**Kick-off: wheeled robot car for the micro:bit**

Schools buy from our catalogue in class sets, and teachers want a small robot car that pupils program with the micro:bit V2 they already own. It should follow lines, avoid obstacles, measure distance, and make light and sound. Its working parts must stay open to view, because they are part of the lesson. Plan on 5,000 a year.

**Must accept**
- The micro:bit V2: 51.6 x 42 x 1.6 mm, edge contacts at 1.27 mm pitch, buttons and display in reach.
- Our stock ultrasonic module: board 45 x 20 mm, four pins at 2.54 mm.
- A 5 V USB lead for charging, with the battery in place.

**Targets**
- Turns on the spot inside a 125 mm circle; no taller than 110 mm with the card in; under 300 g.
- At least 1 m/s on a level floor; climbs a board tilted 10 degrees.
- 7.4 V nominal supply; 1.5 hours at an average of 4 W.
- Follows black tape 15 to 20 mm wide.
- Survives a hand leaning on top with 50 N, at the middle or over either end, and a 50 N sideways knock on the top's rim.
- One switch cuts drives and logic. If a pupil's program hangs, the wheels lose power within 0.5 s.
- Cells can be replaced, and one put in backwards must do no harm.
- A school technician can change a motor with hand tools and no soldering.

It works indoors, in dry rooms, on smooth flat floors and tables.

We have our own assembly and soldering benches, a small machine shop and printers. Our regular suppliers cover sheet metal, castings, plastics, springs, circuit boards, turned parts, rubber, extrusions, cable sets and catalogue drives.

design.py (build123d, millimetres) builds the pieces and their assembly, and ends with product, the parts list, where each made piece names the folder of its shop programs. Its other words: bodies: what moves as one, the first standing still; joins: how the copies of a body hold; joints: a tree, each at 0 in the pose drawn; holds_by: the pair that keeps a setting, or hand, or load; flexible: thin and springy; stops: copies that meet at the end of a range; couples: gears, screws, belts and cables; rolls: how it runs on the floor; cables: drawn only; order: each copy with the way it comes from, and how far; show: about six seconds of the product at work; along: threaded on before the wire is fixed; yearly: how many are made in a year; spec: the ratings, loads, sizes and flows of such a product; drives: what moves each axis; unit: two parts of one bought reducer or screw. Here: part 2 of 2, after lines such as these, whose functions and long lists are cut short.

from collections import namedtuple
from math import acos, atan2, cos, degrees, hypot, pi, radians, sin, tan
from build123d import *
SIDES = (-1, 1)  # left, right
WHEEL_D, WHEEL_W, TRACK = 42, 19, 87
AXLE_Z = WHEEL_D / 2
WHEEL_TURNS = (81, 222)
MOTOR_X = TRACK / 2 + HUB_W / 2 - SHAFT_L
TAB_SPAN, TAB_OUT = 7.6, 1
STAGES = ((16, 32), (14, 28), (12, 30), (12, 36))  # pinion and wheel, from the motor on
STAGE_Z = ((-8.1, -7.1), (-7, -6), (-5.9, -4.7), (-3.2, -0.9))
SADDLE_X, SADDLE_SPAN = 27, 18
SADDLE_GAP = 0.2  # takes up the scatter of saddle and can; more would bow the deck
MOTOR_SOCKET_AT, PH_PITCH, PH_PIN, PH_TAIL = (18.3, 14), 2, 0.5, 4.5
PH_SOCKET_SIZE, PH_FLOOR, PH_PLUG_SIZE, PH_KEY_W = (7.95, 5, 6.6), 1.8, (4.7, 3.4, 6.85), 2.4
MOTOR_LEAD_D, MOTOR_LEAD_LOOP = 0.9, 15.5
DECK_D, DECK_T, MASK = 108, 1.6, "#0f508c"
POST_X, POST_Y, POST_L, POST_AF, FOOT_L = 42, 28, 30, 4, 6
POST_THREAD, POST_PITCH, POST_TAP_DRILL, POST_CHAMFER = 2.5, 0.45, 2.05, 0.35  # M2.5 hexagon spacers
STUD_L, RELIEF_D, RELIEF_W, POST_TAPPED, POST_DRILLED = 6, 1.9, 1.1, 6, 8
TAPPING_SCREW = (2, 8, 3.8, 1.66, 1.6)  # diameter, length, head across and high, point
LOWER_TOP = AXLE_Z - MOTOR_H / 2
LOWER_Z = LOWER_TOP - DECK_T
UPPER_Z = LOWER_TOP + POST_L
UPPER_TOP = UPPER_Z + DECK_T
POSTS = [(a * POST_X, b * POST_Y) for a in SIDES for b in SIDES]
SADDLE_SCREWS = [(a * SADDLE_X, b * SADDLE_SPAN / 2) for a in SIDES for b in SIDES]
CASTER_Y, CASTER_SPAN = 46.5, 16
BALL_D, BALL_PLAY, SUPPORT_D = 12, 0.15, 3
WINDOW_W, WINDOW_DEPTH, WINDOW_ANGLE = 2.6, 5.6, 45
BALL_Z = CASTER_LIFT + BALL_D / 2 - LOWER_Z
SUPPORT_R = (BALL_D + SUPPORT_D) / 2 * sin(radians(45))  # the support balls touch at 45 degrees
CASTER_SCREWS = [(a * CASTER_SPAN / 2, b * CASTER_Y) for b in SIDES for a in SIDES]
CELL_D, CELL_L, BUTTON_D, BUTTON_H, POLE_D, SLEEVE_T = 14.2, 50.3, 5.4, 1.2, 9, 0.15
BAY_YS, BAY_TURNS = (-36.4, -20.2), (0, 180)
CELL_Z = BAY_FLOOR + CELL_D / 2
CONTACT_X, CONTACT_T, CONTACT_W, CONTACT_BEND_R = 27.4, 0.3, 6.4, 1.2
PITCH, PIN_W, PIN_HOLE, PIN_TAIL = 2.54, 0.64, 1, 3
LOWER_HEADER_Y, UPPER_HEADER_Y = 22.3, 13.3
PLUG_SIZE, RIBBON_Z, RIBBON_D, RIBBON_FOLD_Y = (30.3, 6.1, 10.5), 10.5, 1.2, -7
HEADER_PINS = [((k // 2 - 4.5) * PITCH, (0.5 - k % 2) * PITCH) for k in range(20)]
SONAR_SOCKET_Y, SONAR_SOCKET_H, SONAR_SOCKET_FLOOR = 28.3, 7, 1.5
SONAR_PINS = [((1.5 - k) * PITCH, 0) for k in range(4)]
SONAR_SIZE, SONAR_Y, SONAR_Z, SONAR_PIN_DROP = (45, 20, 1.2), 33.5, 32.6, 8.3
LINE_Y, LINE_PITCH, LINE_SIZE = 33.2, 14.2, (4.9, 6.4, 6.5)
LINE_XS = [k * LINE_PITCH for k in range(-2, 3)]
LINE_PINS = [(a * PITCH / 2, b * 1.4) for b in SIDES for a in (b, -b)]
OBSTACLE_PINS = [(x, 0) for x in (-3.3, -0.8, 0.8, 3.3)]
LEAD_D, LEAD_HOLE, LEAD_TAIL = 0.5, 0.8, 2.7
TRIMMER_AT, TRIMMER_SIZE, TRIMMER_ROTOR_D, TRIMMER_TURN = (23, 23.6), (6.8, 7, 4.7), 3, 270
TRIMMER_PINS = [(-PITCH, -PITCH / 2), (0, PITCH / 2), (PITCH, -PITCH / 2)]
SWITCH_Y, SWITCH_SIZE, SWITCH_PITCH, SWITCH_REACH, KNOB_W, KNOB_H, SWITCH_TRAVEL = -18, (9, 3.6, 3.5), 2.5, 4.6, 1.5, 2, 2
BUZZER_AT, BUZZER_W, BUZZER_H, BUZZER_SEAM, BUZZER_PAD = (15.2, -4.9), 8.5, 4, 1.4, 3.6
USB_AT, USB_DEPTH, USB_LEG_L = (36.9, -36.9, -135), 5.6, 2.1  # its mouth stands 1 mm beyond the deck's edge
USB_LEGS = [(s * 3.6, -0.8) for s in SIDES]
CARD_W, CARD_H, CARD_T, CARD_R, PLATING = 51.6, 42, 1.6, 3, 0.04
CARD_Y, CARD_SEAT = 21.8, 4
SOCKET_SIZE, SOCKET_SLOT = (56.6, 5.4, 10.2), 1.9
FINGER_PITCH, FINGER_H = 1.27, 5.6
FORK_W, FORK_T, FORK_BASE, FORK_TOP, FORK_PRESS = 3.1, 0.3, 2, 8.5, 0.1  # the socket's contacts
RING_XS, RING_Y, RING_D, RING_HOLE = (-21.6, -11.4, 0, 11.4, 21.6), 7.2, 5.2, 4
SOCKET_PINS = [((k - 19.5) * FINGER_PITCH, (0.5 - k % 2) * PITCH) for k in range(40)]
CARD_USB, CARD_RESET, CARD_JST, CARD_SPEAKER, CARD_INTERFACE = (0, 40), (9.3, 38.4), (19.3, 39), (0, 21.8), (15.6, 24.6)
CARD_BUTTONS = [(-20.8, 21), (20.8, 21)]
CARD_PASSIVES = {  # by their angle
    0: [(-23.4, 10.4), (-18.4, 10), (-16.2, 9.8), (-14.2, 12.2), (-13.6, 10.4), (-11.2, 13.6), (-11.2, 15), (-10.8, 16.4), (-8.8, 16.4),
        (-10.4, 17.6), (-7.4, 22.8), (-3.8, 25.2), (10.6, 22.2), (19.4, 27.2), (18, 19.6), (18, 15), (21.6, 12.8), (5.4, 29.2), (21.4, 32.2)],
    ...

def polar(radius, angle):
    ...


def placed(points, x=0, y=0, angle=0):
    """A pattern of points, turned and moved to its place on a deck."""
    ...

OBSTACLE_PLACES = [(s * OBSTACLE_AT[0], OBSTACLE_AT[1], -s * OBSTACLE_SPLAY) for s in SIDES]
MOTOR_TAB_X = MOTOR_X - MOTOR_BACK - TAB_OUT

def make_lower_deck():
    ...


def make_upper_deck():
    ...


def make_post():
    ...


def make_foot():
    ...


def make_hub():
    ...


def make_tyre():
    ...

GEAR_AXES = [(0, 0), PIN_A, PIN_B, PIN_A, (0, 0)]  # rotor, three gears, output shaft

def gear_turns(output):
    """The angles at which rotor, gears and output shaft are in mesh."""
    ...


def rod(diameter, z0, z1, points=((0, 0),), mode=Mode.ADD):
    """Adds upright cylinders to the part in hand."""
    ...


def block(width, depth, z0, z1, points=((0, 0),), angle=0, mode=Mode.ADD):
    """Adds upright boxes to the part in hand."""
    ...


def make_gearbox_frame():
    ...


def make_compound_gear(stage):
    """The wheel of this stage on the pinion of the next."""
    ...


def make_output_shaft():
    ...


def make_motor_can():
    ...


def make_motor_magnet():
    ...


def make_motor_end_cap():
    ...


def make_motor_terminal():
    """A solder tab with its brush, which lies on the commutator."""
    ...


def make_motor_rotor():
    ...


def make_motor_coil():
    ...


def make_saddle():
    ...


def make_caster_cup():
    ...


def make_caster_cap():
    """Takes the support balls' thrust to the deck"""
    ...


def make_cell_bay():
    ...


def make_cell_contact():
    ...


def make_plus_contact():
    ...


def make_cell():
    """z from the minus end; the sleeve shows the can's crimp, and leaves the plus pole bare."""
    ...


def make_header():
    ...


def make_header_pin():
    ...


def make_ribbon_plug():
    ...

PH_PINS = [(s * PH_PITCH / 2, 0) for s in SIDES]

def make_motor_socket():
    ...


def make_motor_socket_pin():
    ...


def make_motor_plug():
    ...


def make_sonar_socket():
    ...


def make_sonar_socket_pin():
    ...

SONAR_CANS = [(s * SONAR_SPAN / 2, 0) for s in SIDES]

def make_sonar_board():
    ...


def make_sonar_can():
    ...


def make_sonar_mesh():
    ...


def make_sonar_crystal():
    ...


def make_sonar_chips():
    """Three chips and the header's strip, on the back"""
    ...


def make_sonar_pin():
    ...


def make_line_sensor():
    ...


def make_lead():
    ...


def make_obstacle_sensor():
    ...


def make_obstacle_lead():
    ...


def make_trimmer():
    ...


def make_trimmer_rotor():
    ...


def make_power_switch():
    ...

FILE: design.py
def make_switch_knob():
    _, width, height = SWITCH_SIZE
    with BuildPart() as knob:
        block(KNOB_W + 2, width - 1.1, 1.03, height - 0.43)
        block(KNOB_W, KNOB_W, height - 0.43, height + KNOB_H)
    return knob.part


def make_usb_socket():
    """micro-B shell, its mouth toward +y; two legs go through the deck."""
    with BuildPart() as socket:
        with BuildSketch(Plane.XZ.offset(-USB_DEPTH / 2)):
            Polygon((-2.7, 0), (2.7, 0), (3.75, 1.1), (3.75, 2.5), (-3.75, 2.5), (-3.75, 1.1), align=None)
        extrude(amount=USB_DEPTH)
        block(0.3, 0.8, -USB_LEG_L, 1.8, USB_LEGS)
        with BuildSketch(Plane.XZ.offset(-USB_DEPTH / 2)):
            Polygon((-2.6, 0.3), (2.6, 0.3), (3.45, 1.2), (3.45, 2.2), (-3.45, 2.2), (-3.45, 1.2), align=None)
        extrude(amount=USB_DEPTH - 1, mode=Mode.SUBTRACT)
    return socket.part


def make_buzzer():
    with BuildPart() as buzzer:
        for z0, z1, inset in ((0, BUZZER_SEAM, 0), (BUZZER_SEAM, BUZZER_SEAM + 0.15, 0.15), (BUZZER_SEAM + 0.15, BUZZER_H, 0)):  # base, seam and cap
            with BuildSketch(Plane.XY.offset(z0)) as outline:
                Rectangle(BUZZER_W - 2 * inset, BUZZER_W - 2 * inset)
                chamfer(outline.vertices(), 1.3)
            extrude(amount=z1 - z0)
        chamfer(buzzer.edges().group_by(Axis.Z)[-1], 0.2)
        block(3, 2.6, 2.4, 3.2, [(-BUZZER_W / 2, 0)], mode=Mode.SUBTRACT)  # sound port
    return buzzer.part


def make_card_socket():
    length, width, height = SOCKET_SIZE
    with BuildPart() as socket:
        block(length, width, 0, height)
        fillet(socket.edges().filter_by(Axis.Z), 1)
        block(CARD_W + 0.3, SOCKET_SLOT, CARD_SEAT, height, mode=Mode.SUBTRACT)
        chamfer(socket.faces().sort_by(Axis.Z)[-1].inner_wires()[0].edges(), 0.5)
        block(FORK_T, FORK_W, 0, FORK_TOP, [(x, 0) for x, _ in SOCKET_PINS], mode=Mode.SUBTRACT)
    return socket.part


def make_socket_contact():
    """A blanked fork that grips the card's finger, with its tail to one side"""
    tip, grip, inner = FORK_TOP - 1, CARD_T / 2 - FORK_PRESS, FORK_W / 2 - LEAD_D
    prong = [(inner, FORK_BASE), (inner, tip - 1.5), (grip, tip), (inner, FORK_TOP), (FORK_W / 2, FORK_TOP), (FORK_W / 2, 0)]
    with BuildPart() as contact:
        with BuildSketch(Plane.YZ):
            Polygon(*prong[::-1], *[(-y, z) for y, z in prong], align=None)
            with Locations((PITCH / 2, 0)):
                Rectangle(LEAD_D, PIN_TAIL, align=(Align.CENTER, Align.MAX))
        extrude(amount=FORK_T / 2, both=True)
    return contact.part


# ---------------------------------------------------------------- controller card (bought as one unit)

RINGS = [(x, RING_Y) for x in RING_XS]


def make_card():
    with BuildPart() as card:
        with BuildSketch():
            RectangleRounded(CARD_W, CARD_H, CARD_R, align=(Align.CENTER, Align.MIN))
        extrude(amount=-CARD_T)
        rod(RING_HOLE + 0.2, -CARD_T, 0, RINGS, Mode.SUBTRACT)
        rod(1, -CARD_T, 0, [(s * 24.4, 21) for s in SIDES], Mode.SUBTRACT)
        with BuildSketch():  # notches for crocodile clips
            with Locations(*[(x, -1.8) for x in RING_XS[1:-1]]):
                Circle(2.5)
        extrude(amount=-CARD_T, mode=Mode.SUBTRACT)
    return card.part


def make_card_gold():
    """Rings, edge fingers, test pads, aerial and microphone."""
    aerial = [(-21, 28.6), (-24.4, 32), (-21.6, 34.8), (-19.6, 32.8), (-17.6, 34.8), (-19.6, 36.8), (-17.9, 38.5), (-16, 36.6), (-14.3, 38.3), (-16.4, 40.4)]
    with BuildPart() as gold:
        rod(RING_HOLE + 0.2, -CARD_T, 0, RINGS)
        for z in (0, -CARD_T - PLATING):
            rod(RING_D, z, z + PLATING, RINGS)
            block(4, RING_Y - 1.2, z, z + PLATING, [(x, RING_Y / 2 + 0.6) for x in RING_XS])
            block(0.9, FINGER_H - 0.6, z, z + PLATING, [(x, FINGER_H / 2 + 0.3) for x, _ in SOCKET_PINS[1:-1] if min(abs(x - ring) for ring in RING_XS) > 2.6])
        rod(RING_HOLE, -CARD_T - PLATING, PLATING, RINGS, Mode.SUBTRACT)
        rod(1.1, 0, PLATING, [(2.9, 34.8), (5.7, 31.9), (7, 32.3), (22.9, 32), (9, 21.9), (18.9, 18.5), (18.9, 16.7)])
        with BuildSketch():
            with Locations((24.7, 27), (24.7, 16.7)):
                SlotOverall(3.8, 1.5, rotation=90)
        extrude(amount=PLATING)
        for (x0, y0), (x1, y1) in [*zip(aerial, aerial[1:]), ((-23.1, 33.3), (-20.2, 30.4))]:  # the aerial and its feed
            block(hypot(x1 - x0, y1 - y0) + 0.5, 0.5, 0, PLATING, [((x0 + x1) / 2, (y0 + y1) / 2)], degrees(atan2(y1 - y0, x1 - x0)))
        block(3.7, 2.8, 0, 1.1, [(-7.6, 31.4)], -45)
    return gold.part


def make_card_chips():
    """Processor, interface chip, motion sensor, speaker and the bodies of the three buttons."""
    with BuildPart() as chips:
        with BuildSketch() as speaker:
            with Locations(CARD_SPEAKER):
                Rectangle(8.5, 8.5, rotation=45)
            chamfer(speaker.vertices(), 1.4)
        extrude(amount=3)
        block(7, 7, 0, 0.9, [(-13.3, 25)], 45)
        block(5, 5, 0, 0.7, [CARD_INTERFACE], 45)
        block(1.3, 2.9, 0, 1, [(18.2, 31.8)])
        block(2, 2, 0, 1, [(-17, 12.2)])
        block(6, 6, 0, 2.4, [CARD_RESET])
        rod(3.4, 2.4, 3.8, [CARD_RESET])
        block(6, 6, -CARD_T - 2.4, -CARD_T, CARD_BUTTONS)
        rod(3.4, -CARD_T - 4.2, -CARD_T - 2.4, CARD_BUTTONS)
        rod(1, 2.4, 3, placed([(a * 2.2, b * 2.2) for a in SIDES for b in SIDES], *CARD_RESET))
    return chips.part


def make_card_metal():
    """USB micro-B shell, button plates, crystal, solder tabs and the small passives."""
    with BuildPart() as metal:
        with BuildSketch(Plane.XZ.offset(-CARD_USB[1] - 2.8)) as mouth:
            Polygon((-2.7, 0), (2.7, 0), (3.75, 1.1), (3.75, 2.5), (-3.75, 2.5), (-3.75, 1.1), align=None)
            fillet(mouth.vertices(), 0.4)
        extrude(amount=5.6)
        with BuildSketch(Plane.XZ.offset(-CARD_USB[1] - 2.8)):
            Polygon((-2.6, 0.3), (2.6, 0.3), (3.45, 1.2), (3.45, 2.2), (-3.45, 2.2), (-3.45, 1.2), align=None)
        extrude(amount=4, mode=Mode.SUBTRACT)
        block(0.7, 1.2, 2, 2.5, [(s * 2.4, CARD_USB[1] + 0.6) for s in SIDES], mode=Mode.SUBTRACT)
        lips = [(Pos(Z=2.35) * Rot(X=40), 6), *[(Pos(s * 3.6, 0, 1.7) * Rot(Z=-s * 40) * Rot(Y=90), 1.2) for s in SIDES]]
        for place, width in lips:  # the mouth's flare
            with Locations(Pos(0, CARD_USB[1] + 2.7) * place):
                Box(width, 0.7, 0.25, align=(Align.CENTER, Align.MIN, Align.CENTER))
        block(6, 6, 2.4, 2.6, [CARD_RESET])
        block(6, 6, -CARD_T - 2.6, -CARD_T - 2.4, CARD_BUTTONS)
        rod(3.4, -CARD_T - 3, 3, [CARD_RESET, *CARD_BUTTONS], Mode.SUBTRACT)
        rod(1, 2.4, 3, placed([(a * 2.2, b * 2.2) for a in SIDES for b in SIDES], *CARD_RESET), Mode.SUBTRACT)
        block(3.2, 2.5, 0, 0.7, [(-20.4, 19.8)], -45)
        for angle in (0, 90, 180, 270):
            block(1.2, 2, 0, 0.6, placed([(5.65, 0)], *CARD_SPEAKER, angle), angle)  # the speaker's tabs
            block(0.5, 0.25, 0, 0.25, placed([(2.8, 0.5 * k - 1.75) for k in range(8)], *CARD_INTERFACE, angle + 45), angle + 45)  # the interface chip's leads
        block(0.5, 2.2, 0, 0.5, [(CARD_JST[0] + x, CARD_JST[1] - 4.15) for x, _ in PH_PINS])  # the battery socket's tails
        block(2, 0.9, 0, 0.6, [(-10, 33.8)], 45)  # lamps
        block(0.9, 2, 0, 0.6, [(-5.6, 40), (-5.6, 37.6)])
        for angle, points in CARD_PASSIVES.items():
            block(1, 0.5, 0, 0.45, points, angle)
    return metal.part


def make_card_battery_socket():
    """JST PH, two ways."""
    x, y = CARD_JST
    with BuildPart() as socket:
        block(7.9, 6, 0, 5.2, [(x, y)])
        block(0.9, 1.6, 0, 3.4, [(x + s * 3.5, y - 3.8) for s in SIDES])
        block(6, 5, 0.8, 4.4, [(x, y + 0.6)], mode=Mode.SUBTRACT)
        block(2.6, 1, 4, 5.2, [(x, y + 2.6)], mode=Mode.SUBTRACT)
        block(1, 4.2, 4.2, 5.2, [(x + s * 2, y - 1) for s in SIDES], mode=Mode.SUBTRACT)
    return socket.part


def make_card_leds():
    with BuildPart() as leds:
        block(0.8, 1.6, -CARD_T - 0.6, -CARD_T, [(4 * a, 20.2 + 4 * b) for a in range(-2, 3) for b in range(-2, 3)])
    return leds.part


# ---------------------------------------------------------------- standard parts

def pan_screw(diameter, length, head_d, head_h, point=0):
    """Cross-recessed pan head; the origin lies under the head."""
    r, head_r = diameter / 2, head_d / 2
    with BuildPart() as screw:
        with BuildSketch(Plane.XZ):
            with BuildLine():
                tip = [(0.2, -length), (r, point - length)] if point else [(0.76 * r, -length), (r, 0.24 * r - length)]
                Polyline((0.58 * head_r, head_h), (0, head_h), (0, -length), *tip, (r, 0), (head_r, 0), (head_r, 0.42 * head_h))
                TangentArc((head_r, 0.42 * head_h), (0.58 * head_r, head_h), tangent=(0, 1))
            make_face()
        revolve(axis=Axis.Z)
        for plane in (Plane.XZ, Plane.YZ):
            with BuildSketch(plane):
                Polygon((-0.2 * r, 0.25 * head_h), (0.2 * r, 0.25 * head_h), (0.56 * head_r, head_h), (-0.56 * head_r, head_h), align=None)
            extrude(amount=0.13 * diameter, both=True, mode=Mode.SUBTRACT)
    return screw.part


def make_ball(diameter):
    with BuildPart() as ball:
        Sphere(diameter / 2)
    return ball.part


# ---------------------------------------------------------------- places

OVER = Rot(X=180)  # hangs under a deck
UPRIGHT = Rot(X=90)  # stands across the robot, z rearward
MOTORS = [Plane((s * MOTOR_X, 0, AXLE_Z), x_dir=(0, s, 0), z_dir=(s, 0, 0)).location for s in SIDES]
WHEELS = [motor * Pos(Z=TRACK / 2 - MOTOR_X) * Rot(Z=turn) for motor, turn in zip(MOTORS, WHEEL_TURNS)]
TRAIN = [[motor * Pos(*GEAR_AXES[k]) * Rot(Z=gear_turns(turn)[k]) for motor, turn in zip(MOTORS, WHEEL_TURNS)] for k in range(5)]
SADDLES = [Pos(s * SADDLE_X, 0, LOWER_TOP + SADDLE_GAP) * Rot(Z=90 - 90 * s) for s in SIDES]
CASTERS = [Pos(0, s * CASTER_Y, LOWER_Z) for s in SIDES]  # rear, front
BAYS = [Pos(0, y, LOWER_TOP) * Rot(Z=turn) for y, turn in zip(BAY_YS, BAY_TURNS)]
CELLS = [bay * Pos(CELL_L / 2, 0, CELL_Z) * Rot(Y=-90) for bay in BAYS]
HEADERS = [Pos(0, LOWER_HEADER_Y, LOWER_TOP), Pos(0, UPPER_HEADER_Y, UPPER_Z) * OVER]
LINE_SENSORS = [Pos(x, LINE_Y, LOWER_Z) * OVER for x in LINE_XS]
OBSTACLES = [Pos(x, y, LOWER_TOP) * Rot(Z=turn) for x, y, turn in OBSTACLE_PLACES]
TRIMMERS = [Pos(s * TRIMMER_AT[0], TRIMMER_AT[1], LOWER_Z) * OVER for s in SIDES]
SWITCH = Pos(0, SWITCH_Y, LOWER_Z) * OVER
USB_SOCKET = Pos(USB_AT[0], USB_AT[1], LOWER_TOP) * Rot(Z=USB_AT[2])
MOTOR_SOCKETS = [Pos(s * MOTOR_SOCKET_AT[0], MOTOR_SOCKET_AT[1], LOWER_TOP) for s in SIDES]
SONAR_SOCKET = Pos(0, SONAR_SOCKET_Y, LOWER_TOP)
SONAR = Pos(0, SONAR_Y, SONAR_Z) * UPRIGHT
SOCKET = Pos(0, CARD_Y, UPPER_TOP)
CARD = Pos(0, CARD_Y - CARD_T / 2, UPPER_TOP + CARD_SEAT) * UPRIGHT


def copies(piece, places):
    return [place * piece for place in places]


def pins(places, points):
    return [place * Pos(*point) for place in places for point in points]


if __name__ == "__main__":
    assembly = Compound(children=[
        Pos(Z=LOWER_Z) * make_lower_deck(),  # Lower deck-1
        Pos(Z=UPPER_Z) * make_upper_deck(),  # Upper deck-1
        *copies(make_post(), [Pos(x, y, LOWER_TOP) * Rot(Z=30) for x, y in POSTS]),  # Post
        *copies(make_foot(), [Pos(x, y, LOWER_Z - FOOT_L) * Rot(Z=30) for x, y in POSTS]),  # Foot
        *copies(pan_screw(2.5, 6, 5, 2.1), [Pos(x, y, UPPER_TOP) * Rot(Z=20) for x, y in POSTS]),  # Deck screw
        *copies(make_hub(), WHEELS),  # Hub
        *copies(make_tyre(), WHEELS),  # Tyre
        *copies(make_motor_can(), MOTORS),  # Motor can
        *copies(make_motor_end_cap(), MOTORS),  # Motor end cap
        *copies(make_motor_magnet(), [m * Rot(Z=a) for m in MOTORS for a in (0, 180)]),  # Motor magnet
        *copies(make_motor_terminal(), [m * Rot(Z=a) for m in MOTORS for a in (0, 180)]),  # Motor terminal
        *copies(make_motor_rotor(), TRAIN[0]),  # Motor rotor
        *copies(make_motor_coil(), [rotor * Rot(Z=a) for rotor in TRAIN[0] for a in (0, 120, 240)]),  # Motor coil
        *copies(make_gearbox_frame(), MOTORS),  # Gearbox frame
        *copies(make_compound_gear(0), TRAIN[1]),  # First gear
        *copies(make_compound_gear(1), TRAIN[2]),  # Second gear
        *copies(make_compound_gear(2), TRAIN[3]),  # Third gear
        *copies(make_output_shaft(), TRAIN[4]),  # Output shaft
        *copies(make_saddle(), SADDLES),  # Motor saddle
        *copies(pan_screw(*TAPPING_SCREW), [Pos(x, y, LOWER_Z) * OVER for x, y in SADDLE_SCREWS]),  # Saddle screw
        *copies(make_motor_socket(), MOTOR_SOCKETS),  # Motor socket
        *copies(make_motor_socket_pin(), pins(MOTOR_SOCKETS, PH_PINS)),  # Motor socket pin
        *copies(make_motor_plug(), MOTOR_SOCKETS),  # Motor plug
        *copies(make_caster_cup(), CASTERS),  # Caster cup
        *copies(make_caster_cap(), [c * Rot(Z=WINDOW_ANGLE) for c in CASTERS]),  # Caster cap
        *copies(make_ball(BALL_D), [c * Pos(Z=BALL_Z) for c in CASTERS]),  # Caster ball
        *copies(make_ball(SUPPORT_D), [c * Pos(*polar(SUPPORT_R, WINDOW_ANGLE + 90 * k), BALL_Z + SUPPORT_R) for c in CASTERS for k in range(4)]),  # Support ball
        *copies(pan_screw(*TAPPING_SCREW), [Pos(x, y, LOWER_TOP) * Rot(Z=30) for x, y in CASTER_SCREWS]),  # Caster screw
        *copies(make_cell_bay(), BAYS),  # Cell bay
        *copies(make_cell_contact(), [bay * Pos(CONTACT_X, 0) for bay in BAYS]),  # Cell contact
        *copies(make_plus_contact(), [bay * Rot(Z=180) * Pos(CONTACT_X, 0) for bay in BAYS]),  # Plus contact
        *copies(make_cell(), CELLS),  # Cell
        *copies(make_header(), HEADERS),  # Ribbon header
        *copies(make_header_pin(), pins(HEADERS, HEADER_PINS)),  # Header pin
        *copies(make_ribbon_plug(), HEADERS),  # Ribbon plug
        *copies(make_line_sensor(), LINE_SENSORS),  # Line sensor
        *copies(make_lead(), pins(LINE_SENSORS, LINE_PINS)),  # Line sensor lead
        *copies(make_obstacle_sensor(), OBSTACLES),  # Obstacle sensor
        *copies(make_obstacle_lead(), pins(OBSTACLES, OBSTACLE_PINS)),  # Obstacle sensor lead
        *copies(make_trimmer(), TRIMMERS),  # Trimmer
        *copies(make_trimmer_rotor(), TRIMMERS),  # Trimmer rotor
        *copies(make_lead(), pins(TRIMMERS, TRIMMER_PINS)),  # Trimmer lead
        SWITCH * make_power_switch(),  # Power switch-1
        SWITCH * Pos(SWITCH_TRAVEL / 2, 0) * make_switch_knob(),  # Switch knob-1
        USB_SOCKET * make_usb_socket(),  # USB socket-1
        SONAR_SOCKET * make_sonar_socket(),  # Sonar socket-1
        *copies(make_sonar_socket_pin(), pins([SONAR_SOCKET], SONAR_PINS)),  # Sonar socket pin
        SONAR * make_sonar_board(),  # Sonar board-1
        *copies(make_sonar_can(), [SONAR * Pos(*at) for at in SONAR_CANS]),  # Sonar can
        *copies(make_sonar_mesh(), [SONAR * Pos(*at) for at in SONAR_CANS]),  # Sonar mesh
        SONAR * make_sonar_crystal(),  # Sonar crystal-1
        SONAR * make_sonar_chips(),  # Sonar chips-1
        *copies(make_sonar_pin(), pins([SONAR * Pos(Y=-SONAR_PIN_DROP)], SONAR_PINS)),  # Sonar pin
        Pos(*BUZZER_AT, UPPER_TOP) * make_buzzer(),  # Buzzer-1
        SOCKET * make_card_socket(),  # Card socket-1
        *copies(make_socket_contact(), [SOCKET * Pos(x, 0) * Rot(Z=0 if y > 0 else 180) for x, y in SOCKET_PINS]),  # Socket contact
        CARD * make_card(),  # Controller card-1
        CARD * make_card_gold(),  # Card contacts-1
        CARD * make_card_chips(),  # Card chips-1
        CARD * make_card_metal(),  # Card fittings-1
        CARD * make_card_battery_socket(),  # Card battery socket-1
        CARD * make_card_leds(),  # Card LEDs-1
    ])


# ---------------------------------------------------------------- product

def batch(name, count, k=1):
    """The k-th set of so many copies."""
    return [f"{name}-{count * (k - 1) + n + 1}" for n in range(count)]


def unit(bought, parts, **more):
    """The parts of one bought unit: name, (finish, material, grams)."""
    return {name: {"bought": bought, "finish": finish, "material": material, "grams": grams, **more} for name, (finish, material, grams) in parts.items()}


def gearmotor(k):
    return [*(f"{name}-{k}" for name in ("Motor can", "Motor end cap", "Motor rotor", "Gearbox frame", "First gear", "Second gear", "Third gear", "Output shaft")),
            *batch("Motor magnet", 2, k), *batch("Motor terminal", 2, k), *batch("Motor coil", 3, k)]


def motor_lead(side, pole, colour):
    """A loop from one of the motor's tabs to its way in the plug."""
    tab, way = (side * MOTOR_TAB_X, -side * pole * TAB_SPAN / 2), (side * MOTOR_SOCKET_AT[0] + pole * PH_PITCH / 2, MOTOR_SOCKET_AT[1])
    crown = [(tab[0] + way[0]) / 2, (tab[1] + way[1]) / 2, LOWER_TOP + MOTOR_LEAD_LOOP + side * pole * MOTOR_LEAD_D]
    return {"d": MOTOR_LEAD_D, "finish": colour, "through": [
        ["chassis", [*tab, AXLE_Z + 0.7], ABOVE], ["chassis", crown, [way[0] - tab[0], way[1] - tab[1], 0]],
        ["chassis", [*way, LOWER_TOP + PH_FLOOR + PH_PLUG_SIZE[2] - 1], BELOW]]}


def put(names, way=None, travel=20):
    return {"put": names, "from": way, "travel": travel} if way else {"put": names}


ABOVE, BELOW = [0, 0, 1], [0, 0, -1]
HANDS = list(zip((1, 2), SIDES, ("left", "right")))
TRAIN_BODIES = ("rotor", "first gear", "second gear", "third gear", "wheel")
TRAIN_PIECES = ("Motor rotor", "First gear", "Second gear", "Third gear", "Output shaft")
CONTACTS = ("Cell contact", "Plus contact")
SONAR_PARTS = ["Sonar board-1", "Sonar can-1", "Sonar can-2", "Sonar mesh-1", "Sonar mesh-2", "Sonar crystal-1", "Sonar chips-1", *batch("Sonar pin", 4)]
CARD_PARTS = ["Controller card-1", "Card contacts-1", "Card chips-1", "Card fittings-1", "Card battery socket-1", "Card LEDs-1"]
RIBBON_LOW, RIBBON_HIGH = LOWER_TOP + RIBBON_Z, UPPER_Z - RIBBON_Z
EDGE_SOCKET = "micro:bit edge socket, upright, 40 spring contacts at 1.27 mm"
STEEL, BLACK, TIN = "stainless steel 304", "black plastic", "tin"

product = {
    "name": "Two-deck round robot car for the micro:bit",
    "yearly": 5000,
    "pieces": {
        "Lower deck": {"folder": "lower_deck", "material": "FR4", "finish": f"{MASK} plastic"},
        "Upper deck": {"folder": "upper_deck", "material": "FR4", "finish": f"{MASK} plastic"},
        "Post": {"bought": "hexagon spacer M2.5 x 30, male-female, 4 across flats", "material": "brass C360", "finish": "brass", "grams": 3.4, "threads": [
            {"male": True, "d": POST_THREAD, "pitch": POST_PITCH, "from": [0, 0, -RELIEF_W], "to": [0, 0, -STUD_L]},
            {"male": False, "d": POST_THREAD, "pitch": POST_PITCH, "from": [0, 0, POST_L], "to": [0, 0, POST_L - POST_TAPPED]}]},
        "Foot": {"bought": "hexagon spacer M2.5 x 6, female, 4 across flats", "material": "brass C360", "finish": "brass", "grams": 0.5, "threads": [
            {"male": False, "d": POST_THREAD, "pitch": POST_PITCH, "from": [0, 0, FOOT_L], "to": [0, 0, 0]}]},
        "Hub": {"folder": "hub", "material": "ABS", "finish": "white plastic"},
        "Tyre": {"folder": "tyre", "material": "rubber NR", "finish": "black rubber"},
        "Motor saddle": {"folder": "motor_saddle", "material": "PA6-GF30", "finish": "white plastic"},
        "Caster cup": {"folder": "caster_cup", "material": "acetal (POM)", "finish": "white plastic"},
        "Caster cap": {"folder": "caster_cap", "material": "acetal (POM)", "finish": "white plastic"},
        "Cell bay": {"folder": "cell_bay", "material": "PA6", "finish": BLACK},
        "Cell contact": {"folder": "cell_contact", "material": "spring steel", "finish": "nickel", "flexible": True},
        "Plus contact": {"folder": "plus_contact", "material": "spring steel", "finish": "nickel", "flexible": True},
        "Deck screw": {"bought": "ISO7045 M2.5x6", "finish": "nickel"},
        "Saddle screw": {"bought": "TAPPING 2x8", "finish": "nickel"},
        "Caster screw": {"bought": "TAPPING 2x8", "finish": "nickel"},
        "Caster ball": {"bought": f"BALL {BALL_D}", "finish": "chrome"},
        "Support ball": {"bought": f"BALL {SUPPORT_D}", "finish": "chrome"},
        **unit("N20 gearmotor 6 V 600 rpm with 30:1 spur gearbox, 0.9 A at stall", {
            "Motor can": ("zinc steel", "steel DC01", 2.1), "Motor end cap": (BLACK, "PA6", 0.2), "Motor magnet": ("dark grey plastic", "ferrite", 0.45),
            "Motor terminal": (TIN, "phosphor bronze", 0.02), "Motor rotor": ("steel", "electrical steel M400-50A", 1.3), "Motor coil": ("copper", "copper", 0.25),
            "Gearbox frame": ("brass", "brass C260", 2.7), "First gear": ("blackened steel", "steel C45", 0.15), "Second gear": ("blackened steel", "steel C45", 0.12),
            "Third gear": ("blackened steel", "steel C45", 0.2), "Output shaft": ("steel", "steel C45", 1)}),
        **unit("14500 lithium-ion cell 3.7 V 1000 mAh, button top", {"Cell": ("#0f6bf0 plastic", "steel DC01", 20)}),
        **unit("JST PH socket B2B-PH-SM4-TB, 2 ways, 2 A", {"Motor socket": ("#eee8d0 plastic", "PA6", 0.25), "Motor socket pin": (TIN, "brass C260", 0.02)}),
        **unit("JST PH plug PHR-2 on the gearmotor's two 35 mm leads, 2 A", {"Motor plug": ("white plastic", "PA6", 0.3)}),
        **unit("box header 2 x 10, 2.54 mm, 3 A", {"Ribbon header": (BLACK, "PBT-GF30", 1.7), "Header pin": (TIN, "brass C260", 0.04)}),
        **unit("IDC plug 2 x 10 on 20-way ribbon cable, 1 A a core", {"Ribbon plug": ("dark grey plastic", "PBT-GF30", 3.2)}),
        **unit("ITR20001/T reflective infrared sensor", {"Line sensor": (BLACK, "PC", 0.25), "Line sensor lead": (TIN, "copper", 0.005)}),
        **unit("ST188 reflective infrared sensor", {"Obstacle sensor": (BLACK, "PC", 0.4), "Obstacle sensor lead": (TIN, "copper", 0.016)}),
        **unit("3362P trimmer 10 kOhm", {"Trimmer": ("#2a72e0 plastic", "PBT-GF30", 0.4), "Trimmer rotor": ("light grey plastic", "PA6", 0.02), "Trimmer lead": (TIN, "copper", 0.005)}),
        **unit("MSS22D18 slide switch 12 V 0.1 A", {"Power switch": ("nickel", STEEL, 0.25), "Switch knob": (BLACK, "PA6", 0.03)}),
        **unit("pin socket 1 x 4, 2.54 mm, 7 high", {"Sonar socket": (BLACK, "PBT-GF30", 0.25), "Sonar socket pin": (TIN, "brass C260", 0.016)}),
        **unit("USB micro-B socket with through-hole legs, 5 V 1 A", {"USB socket": ("nickel", STEEL, 0.3)}),

        **unit("HC-SR04 ultrasonic module 5 V 15 mA", {
            "Sonar board": ("#17549c paint", "FR4", 2.3), "Sonar can": ("aluminium", "aluminium 1050-H14", 2), "Sonar mesh": (BLACK, "PA6", 0.5),
            "Sonar crystal": ("nickel", STEEL, 0.5), "Sonar chips": (BLACK, "PBT-GF30", 0.5), "Sonar pin": (TIN, "brass C260", 0.05)}),
        **unit("magnetic buzzer 8.5 x 8.5 x 4, 3.3 V 80 mA", {"Buzzer": ("#30323a plastic", "PPS-GF40", 0.6)}),
        **unit(EDGE_SOCKET, {"Card socket": ("#24262e plastic", "PBT-GF30", 4)}),
        **unit(EDGE_SOCKET, {"Socket contact": (TIN, "phosphor bronze", 0.04)}, flexible=True),
        **unit("BBC micro:bit V2 controller card, 3.3 V", {
            "Controller card": ("#161616 paint", "FR4", 6.6), "Card contacts": ("gold", "copper", 0.4), "Card chips": ("#2a2c33 plastic", "PPS-GF40", 1.4),
            "Card fittings": ("nickel", STEEL, 0.8), "Card battery socket": ("#eee8d0 plastic", "PA6", 0.3), "Card LEDs": ("white plastic", "PC", 0.1)}),
    },
    "bodies": {
        "chassis": ["Lower deck-1"],
        **{f"{hand} wheel": [f"Output shaft-{k}", f"Hub-{k}", f"Tyre-{k}"] for k, _, hand in HANDS},
        **{f"{hand} rotor": [f"Motor rotor-{k}", *batch("Motor coil", 3, k)] for k, _, hand in HANDS},
        **{f"{hand} {TRAIN_BODIES[n]}": [f"{TRAIN_PIECES[n]}-{k}"] for k, _, hand in HANDS for n in (1, 2, 3)},
        "rear ball": ["Caster ball-1"], "front ball": ["Caster ball-2"], "switch knob": ["Switch knob-1"],
        **{f"{hand} trimmer": [f"Trimmer rotor-{k}"] for k, _, hand in HANDS},
    },
    "joins": [
        *[[f"Hub-{k}", f"Output shaft-{k}", "press"] for k in (1, 2)],
        *[[f"Tyre-{k}", f"Hub-{k}", "press"] for k in (1, 2)],  # stretched over the rim
        *[[f"{name}-{k}", f"Cell bay-{k}", "press"] for name in CONTACTS for k in (1, 2)],
        *[[f"{name}-{k}", "Lower deck-1", "solder"] for name in CONTACTS for k in (1, 2)],
        *[[name, "Lower deck-1", "solder"] for name in ["Power switch-1", "USB socket-1", *batch("Header pin", 20), *batch("Sonar socket pin", 4), *batch("Line sensor lead", 20),
                                                        *batch("Obstacle sensor lead", 8), *batch("Trimmer lead", 6), *batch("Motor socket pin", 4)]],
        *[[name, "Upper deck-1", "solder"] for name in ["Buzzer-1", *batch("Header pin", 20, 2), *batch("Socket contact", 40)]],
        *[[name, "Controller card-1", "solder"] for name in ("Card battery socket-1", "Card LEDs-1")],
        # The plugs, the ultrasonic module and the card are held by spring contacts, and pull out by hand
        *[[f"Ribbon plug-{k}", pin, "press"] for k in (1, 2) for pin in batch("Header pin", 20, k)],
        *[[f"Motor plug-{k}", pin, "press"] for k in (1, 2) for pin in batch("Motor socket pin", 2, k)],
        *[[pin, "Sonar socket-1", "press"] for pin in batch("Sonar pin", 4)],
        *[[fork, "Controller card-1", "clamp"] for fork in batch("Socket contact", 40)],
        *[[f"Cell-{k}", f"Cell bay-{k}", "rests"] for k in (1, 2)],  # the minus leaf grips it with 10.6 N, also upside down; it lifts out at about 4 N
    ],
    "joints": [
        *[{"name": f"{hand} wheel", "type": "hinge", "on": "chassis", "moves": f"{hand} wheel", "at": [s * TRACK / 2, 0, AXLE_Z], "axis": [-1, 0, 0]} for _, s, hand in HANDS],
        *[{"name": f"{hand} {TRAIN_BODIES[n]}", "type": "hinge", "on": "chassis", "moves": f"{hand} {TRAIN_BODIES[n]}",
           "at": list((TRAIN[n][k - 1] * Pos(Z=STAGE_Z[n][0])).position), "axis": [-1, 0, 0]} for k, _, hand in HANDS for n in (3, 2, 1, 0)],
        *[{"name": name, "type": "ball", "on": "chassis", "moves": name, "at": [0, s * CASTER_Y, LOWER_Z + BALL_Z], "axis": [-1, 0, 0]}
          for s, name in zip(SIDES, ("rear ball", "front ball"))],
        {"name": "power switch", "type": "slide", "on": "chassis", "moves": "switch knob", "at": [SWITCH_TRAVEL / 2, SWITCH_Y, LOWER_Z - SWITCH_SIZE[2]],
         "axis": [-1, 0, 0], "range": [0, SWITCH_TRAVEL], "holds_by": ["Switch knob-1", "Power switch-1"]},
        *[{"name": f"{hand} trimmer", "type": "hinge", "on": "chassis", "moves": f"{hand} trimmer", "at": [s * TRIMMER_AT[0], TRIMMER_AT[1], LOWER_Z - TRIMMER_SIZE[2]],
           "axis": BELOW, "range": [-TRIMMER_TURN / 2, TRIMMER_TURN / 2], "holds_by": [f"Trimmer rotor-{k}", f"Trimmer-{k}"]} for k, s, hand in HANDS],
    ],
    "stops": [{"joint": "power switch", "at": at, "between": ["Switch knob-1", "Power switch-1"]} for at in (0, SWITCH_TRAVEL)],
    "couples": [{"follows": f"{hand} {TRAIN_BODIES[n]}", "drive": f"{hand} {TRAIN_BODIES[n + 1]}", "ratio": -STAGES[n][1] / STAGES[n][0],
                 "between": [f"{TRAIN_PIECES[n]}-{k}", f"{TRAIN_PIECES[n + 1]}-{k}"], "unit": True} for k, _, hand in HANDS for n in (3, 2, 1, 0)],
    # 600 rpm and 0.045 N m at stall, both at 6 V; bridge and fuse leave 0.038 N m of it, and about a quarter can be held
    "drives": [{"joint": f"{hand} wheel", "by": [f"Motor can-{k}", f"Motor rotor-{k}"], "rated": 0.012, "peak": 0.038, "speed": 3600, "brake": False} for k, _, hand in HANDS],
    "rolls": {"along": [0, 1, 0], "wheels": [*[[f"{hand} wheel", f"Tyre-{k}"] for k, _, hand in HANDS], ["rear ball.turn", "Caster ball-1"], ["front ball.turn", "Caster ball-2"]]},
    # Rails: VBAT 7.4 V, 2.3 A at most, from two cells in series. A 2.6 A resettable fuse lies in the link between the cells; the pack
    #   protection and the MOSFET that the slide switch turns on (the stop: it cuts drives and logic) follow. USB 5 V 0.5 A feeds the step-up charger alone.
    #   6 V 2 A from the lower deck's step-down regulator: the motor bridges. A 3.3 V regulator there feeds the bridges' logic, 2 mA.
    #   VBAT to the upper deck, 0.6 A: ribbon core 2 behind a 0.75 A resettable fuse; ground is core 20.
    #   5 V 0.4 A from the upper deck's step-down regulator, core 1 behind a 0.5 A resettable fuse: colour LEDs, infrared emitters, comparator, ultrasonic module.
    #   3.3 V 0.2 A from the upper deck's linear regulator: converter, pulse generator, buzzer, the sensors' pull-ups (core 3), and the card
    #   through a Schottky diode, so that a card on its own USB lead can't feed the robot.
    # Left and right motor, 0.75 A at stall: TB6612FNG bridges A and B (1.2 A, 3.2 A peak), a 0.35 A resettable fuse each, PH socket and plug (2 A), two leads.
    #   The bridges take PWMA, AIN2, AIN1, BIN1, BIN2, PWMB from the PCA9685 (cores 4 to 14, even), whose outputs a watchdog
    #   turns off 0.2 s after the last pulse from the program's main loop on the card's P16. No brakes, encoders or fans.
    # Line sensors: cores 5 to 13, odd, to the TLC1543. Obstacle sensors: LM393, cores 16 and 18 to two spare inputs of the TLC1543.
    # Ultrasonic module: its socket, cores 15 and 17 to P1 and P2. Colour LEDs: core 19 from P8.
    "cables": [
        *[{"d": RIBBON_D, "finish": "red plastic" if k == 0 else "light grey plastic", "through": [
            ["chassis", [x, LOWER_HEADER_Y, RIBBON_LOW], [0, -1, 0]], ["chassis", [x, RIBBON_FOLD_Y, RIBBON_LOW], [0, -1, 0]],
            ["chassis", [x, RIBBON_FOLD_Y - (RIBBON_HIGH - RIBBON_LOW) / 2, (RIBBON_LOW + RIBBON_HIGH) / 2], [0, 0, 1]],
            ["chassis", [x, RIBBON_FOLD_Y, RIBBON_HIGH], [0, 1, 0]], ["chassis", [x, UPPER_HEADER_Y, RIBBON_HIGH], [0, 1, 0]]]}
          for k in range(20) for x in [(k - 9.5) * PITCH / 2]],
        *[motor_lead(s, pole, colour) for s in SIDES for pole, colour in zip(SIDES, ("red plastic", "black plastic"))],
    ],
    "order": [
        put(["Lower deck-1"]),
        *[put([f"Line sensor-{k}", *batch("Line sensor lead", 4, k)], BELOW) for k in range(1, 6)],
        *[put([f"Trimmer-{k}", f"Trimmer rotor-{k}", *batch("Trimmer lead", 3, k)], BELOW) for k in (1, 2)],
        put(["Power switch-1", "Switch knob-1"], BELOW),
        put(["USB socket-1"], ABOVE),
        *[put([f"Obstacle sensor-{k}", *batch("Obstacle sensor lead", 4, k)], ABOVE) for k in (1, 2)],
        *[put([f"Motor socket-{k}", *batch("Motor socket pin", 2, k)], ABOVE) for k in (1, 2)],
        put(["Ribbon header-1", *batch("Header pin", 20)], ABOVE),
        put(["Sonar socket-1", *batch("Sonar socket pin", 4)], ABOVE),
        *[step for k in (1, 2) for step in (
            {"group": f"caster {k}", "steps": [put([f"Caster cup-{k}"]), put([f"Caster ball-{k}"], ABOVE),
                                               put(batch("Support ball", 4, k), ABOVE), put([f"Caster cap-{k}"], ABOVE)]},
            put([f"@caster {k}"], BELOW), put(batch("Caster screw", 2, k), ABOVE))],
        *[step for k in (1, 2) for step in (
            {"group": f"bay {k}", "steps": [put([f"Cell bay-{k}"]), put([f"{name}-{k}" for name in CONTACTS], ABOVE, 25)]},
            put([f"@bay {k}"], ABOVE, 25))],
        *[step for k in (1, 2) for step in (
            {"group": f"drive {k}", "steps": [put([f"Motor saddle-{k}"]), put(gearmotor(k), BELOW)]},
            put([f"@drive {k}"], ABOVE, 25), put(batch("Saddle screw", 2, k), BELOW), put([f"Motor plug-{k}"], ABOVE))],
        *[step for k, s, hand in HANDS for step in (
            {"group": f"{hand} wheel", "steps": [put([f"Hub-{k}"]), put([f"Tyre-{k}"], [s, 0, 0], 25)]}, put([f"@{hand} wheel"], [s, 0, 0], 30))],
        put(batch("Post", 4), ABOVE),
        put(batch("Foot", 4), BELOW),
        put(["Ribbon plug-1"], ABOVE),
        put(SONAR_PARTS, ABOVE, 30),
        *[put([f"Cell-{k}"], ABOVE, 30) for k in (2, 1)],
        {"group": "adapter", "steps": [put(["Upper deck-1"]), put(["Buzzer-1"], ABOVE), put(["Card socket-1", *batch("Socket contact", 40)], ABOVE),
                                       put(["Ribbon header-2", *batch("Header pin", 20, 2)], BELOW), put(["Ribbon plug-2"], BELOW)]},
        put(["@adapter"], ABOVE, 30),
        put(batch("Deck screw", 4), ABOVE),
        put(CARD_PARTS, ABOVE),
    ],
    "show": [
        {"move": {"power switch": SWITCH_TRAVEL}, "seconds": 0.4},
        {"light": True, "seconds": 0.4},
        {"move": {"roll": 160}, "seconds": 1.8},
        {"move": {"roll": -60}, "seconds": 2.2},
        {"move": {"roll": 0}, "seconds": 1.2},
    ],
    "spec": {"grams": 235, "size": [DECK_D, DECK_D, 95], "volts": 7.4, "watts": 4, "run_hours": 1.5,
             "loads": [{"on": "Upper deck-1", "newtons": 50, "way": BELOW, "at": [0, 0, UPPER_TOP]},  # a hand leans on it
                       {"on": "Upper deck-1", "newtons": 50, "way": [1, 0, 0], "at": [-DECK_D / 2, 0, UPPER_Z]}]},  # a knock on its rim
}
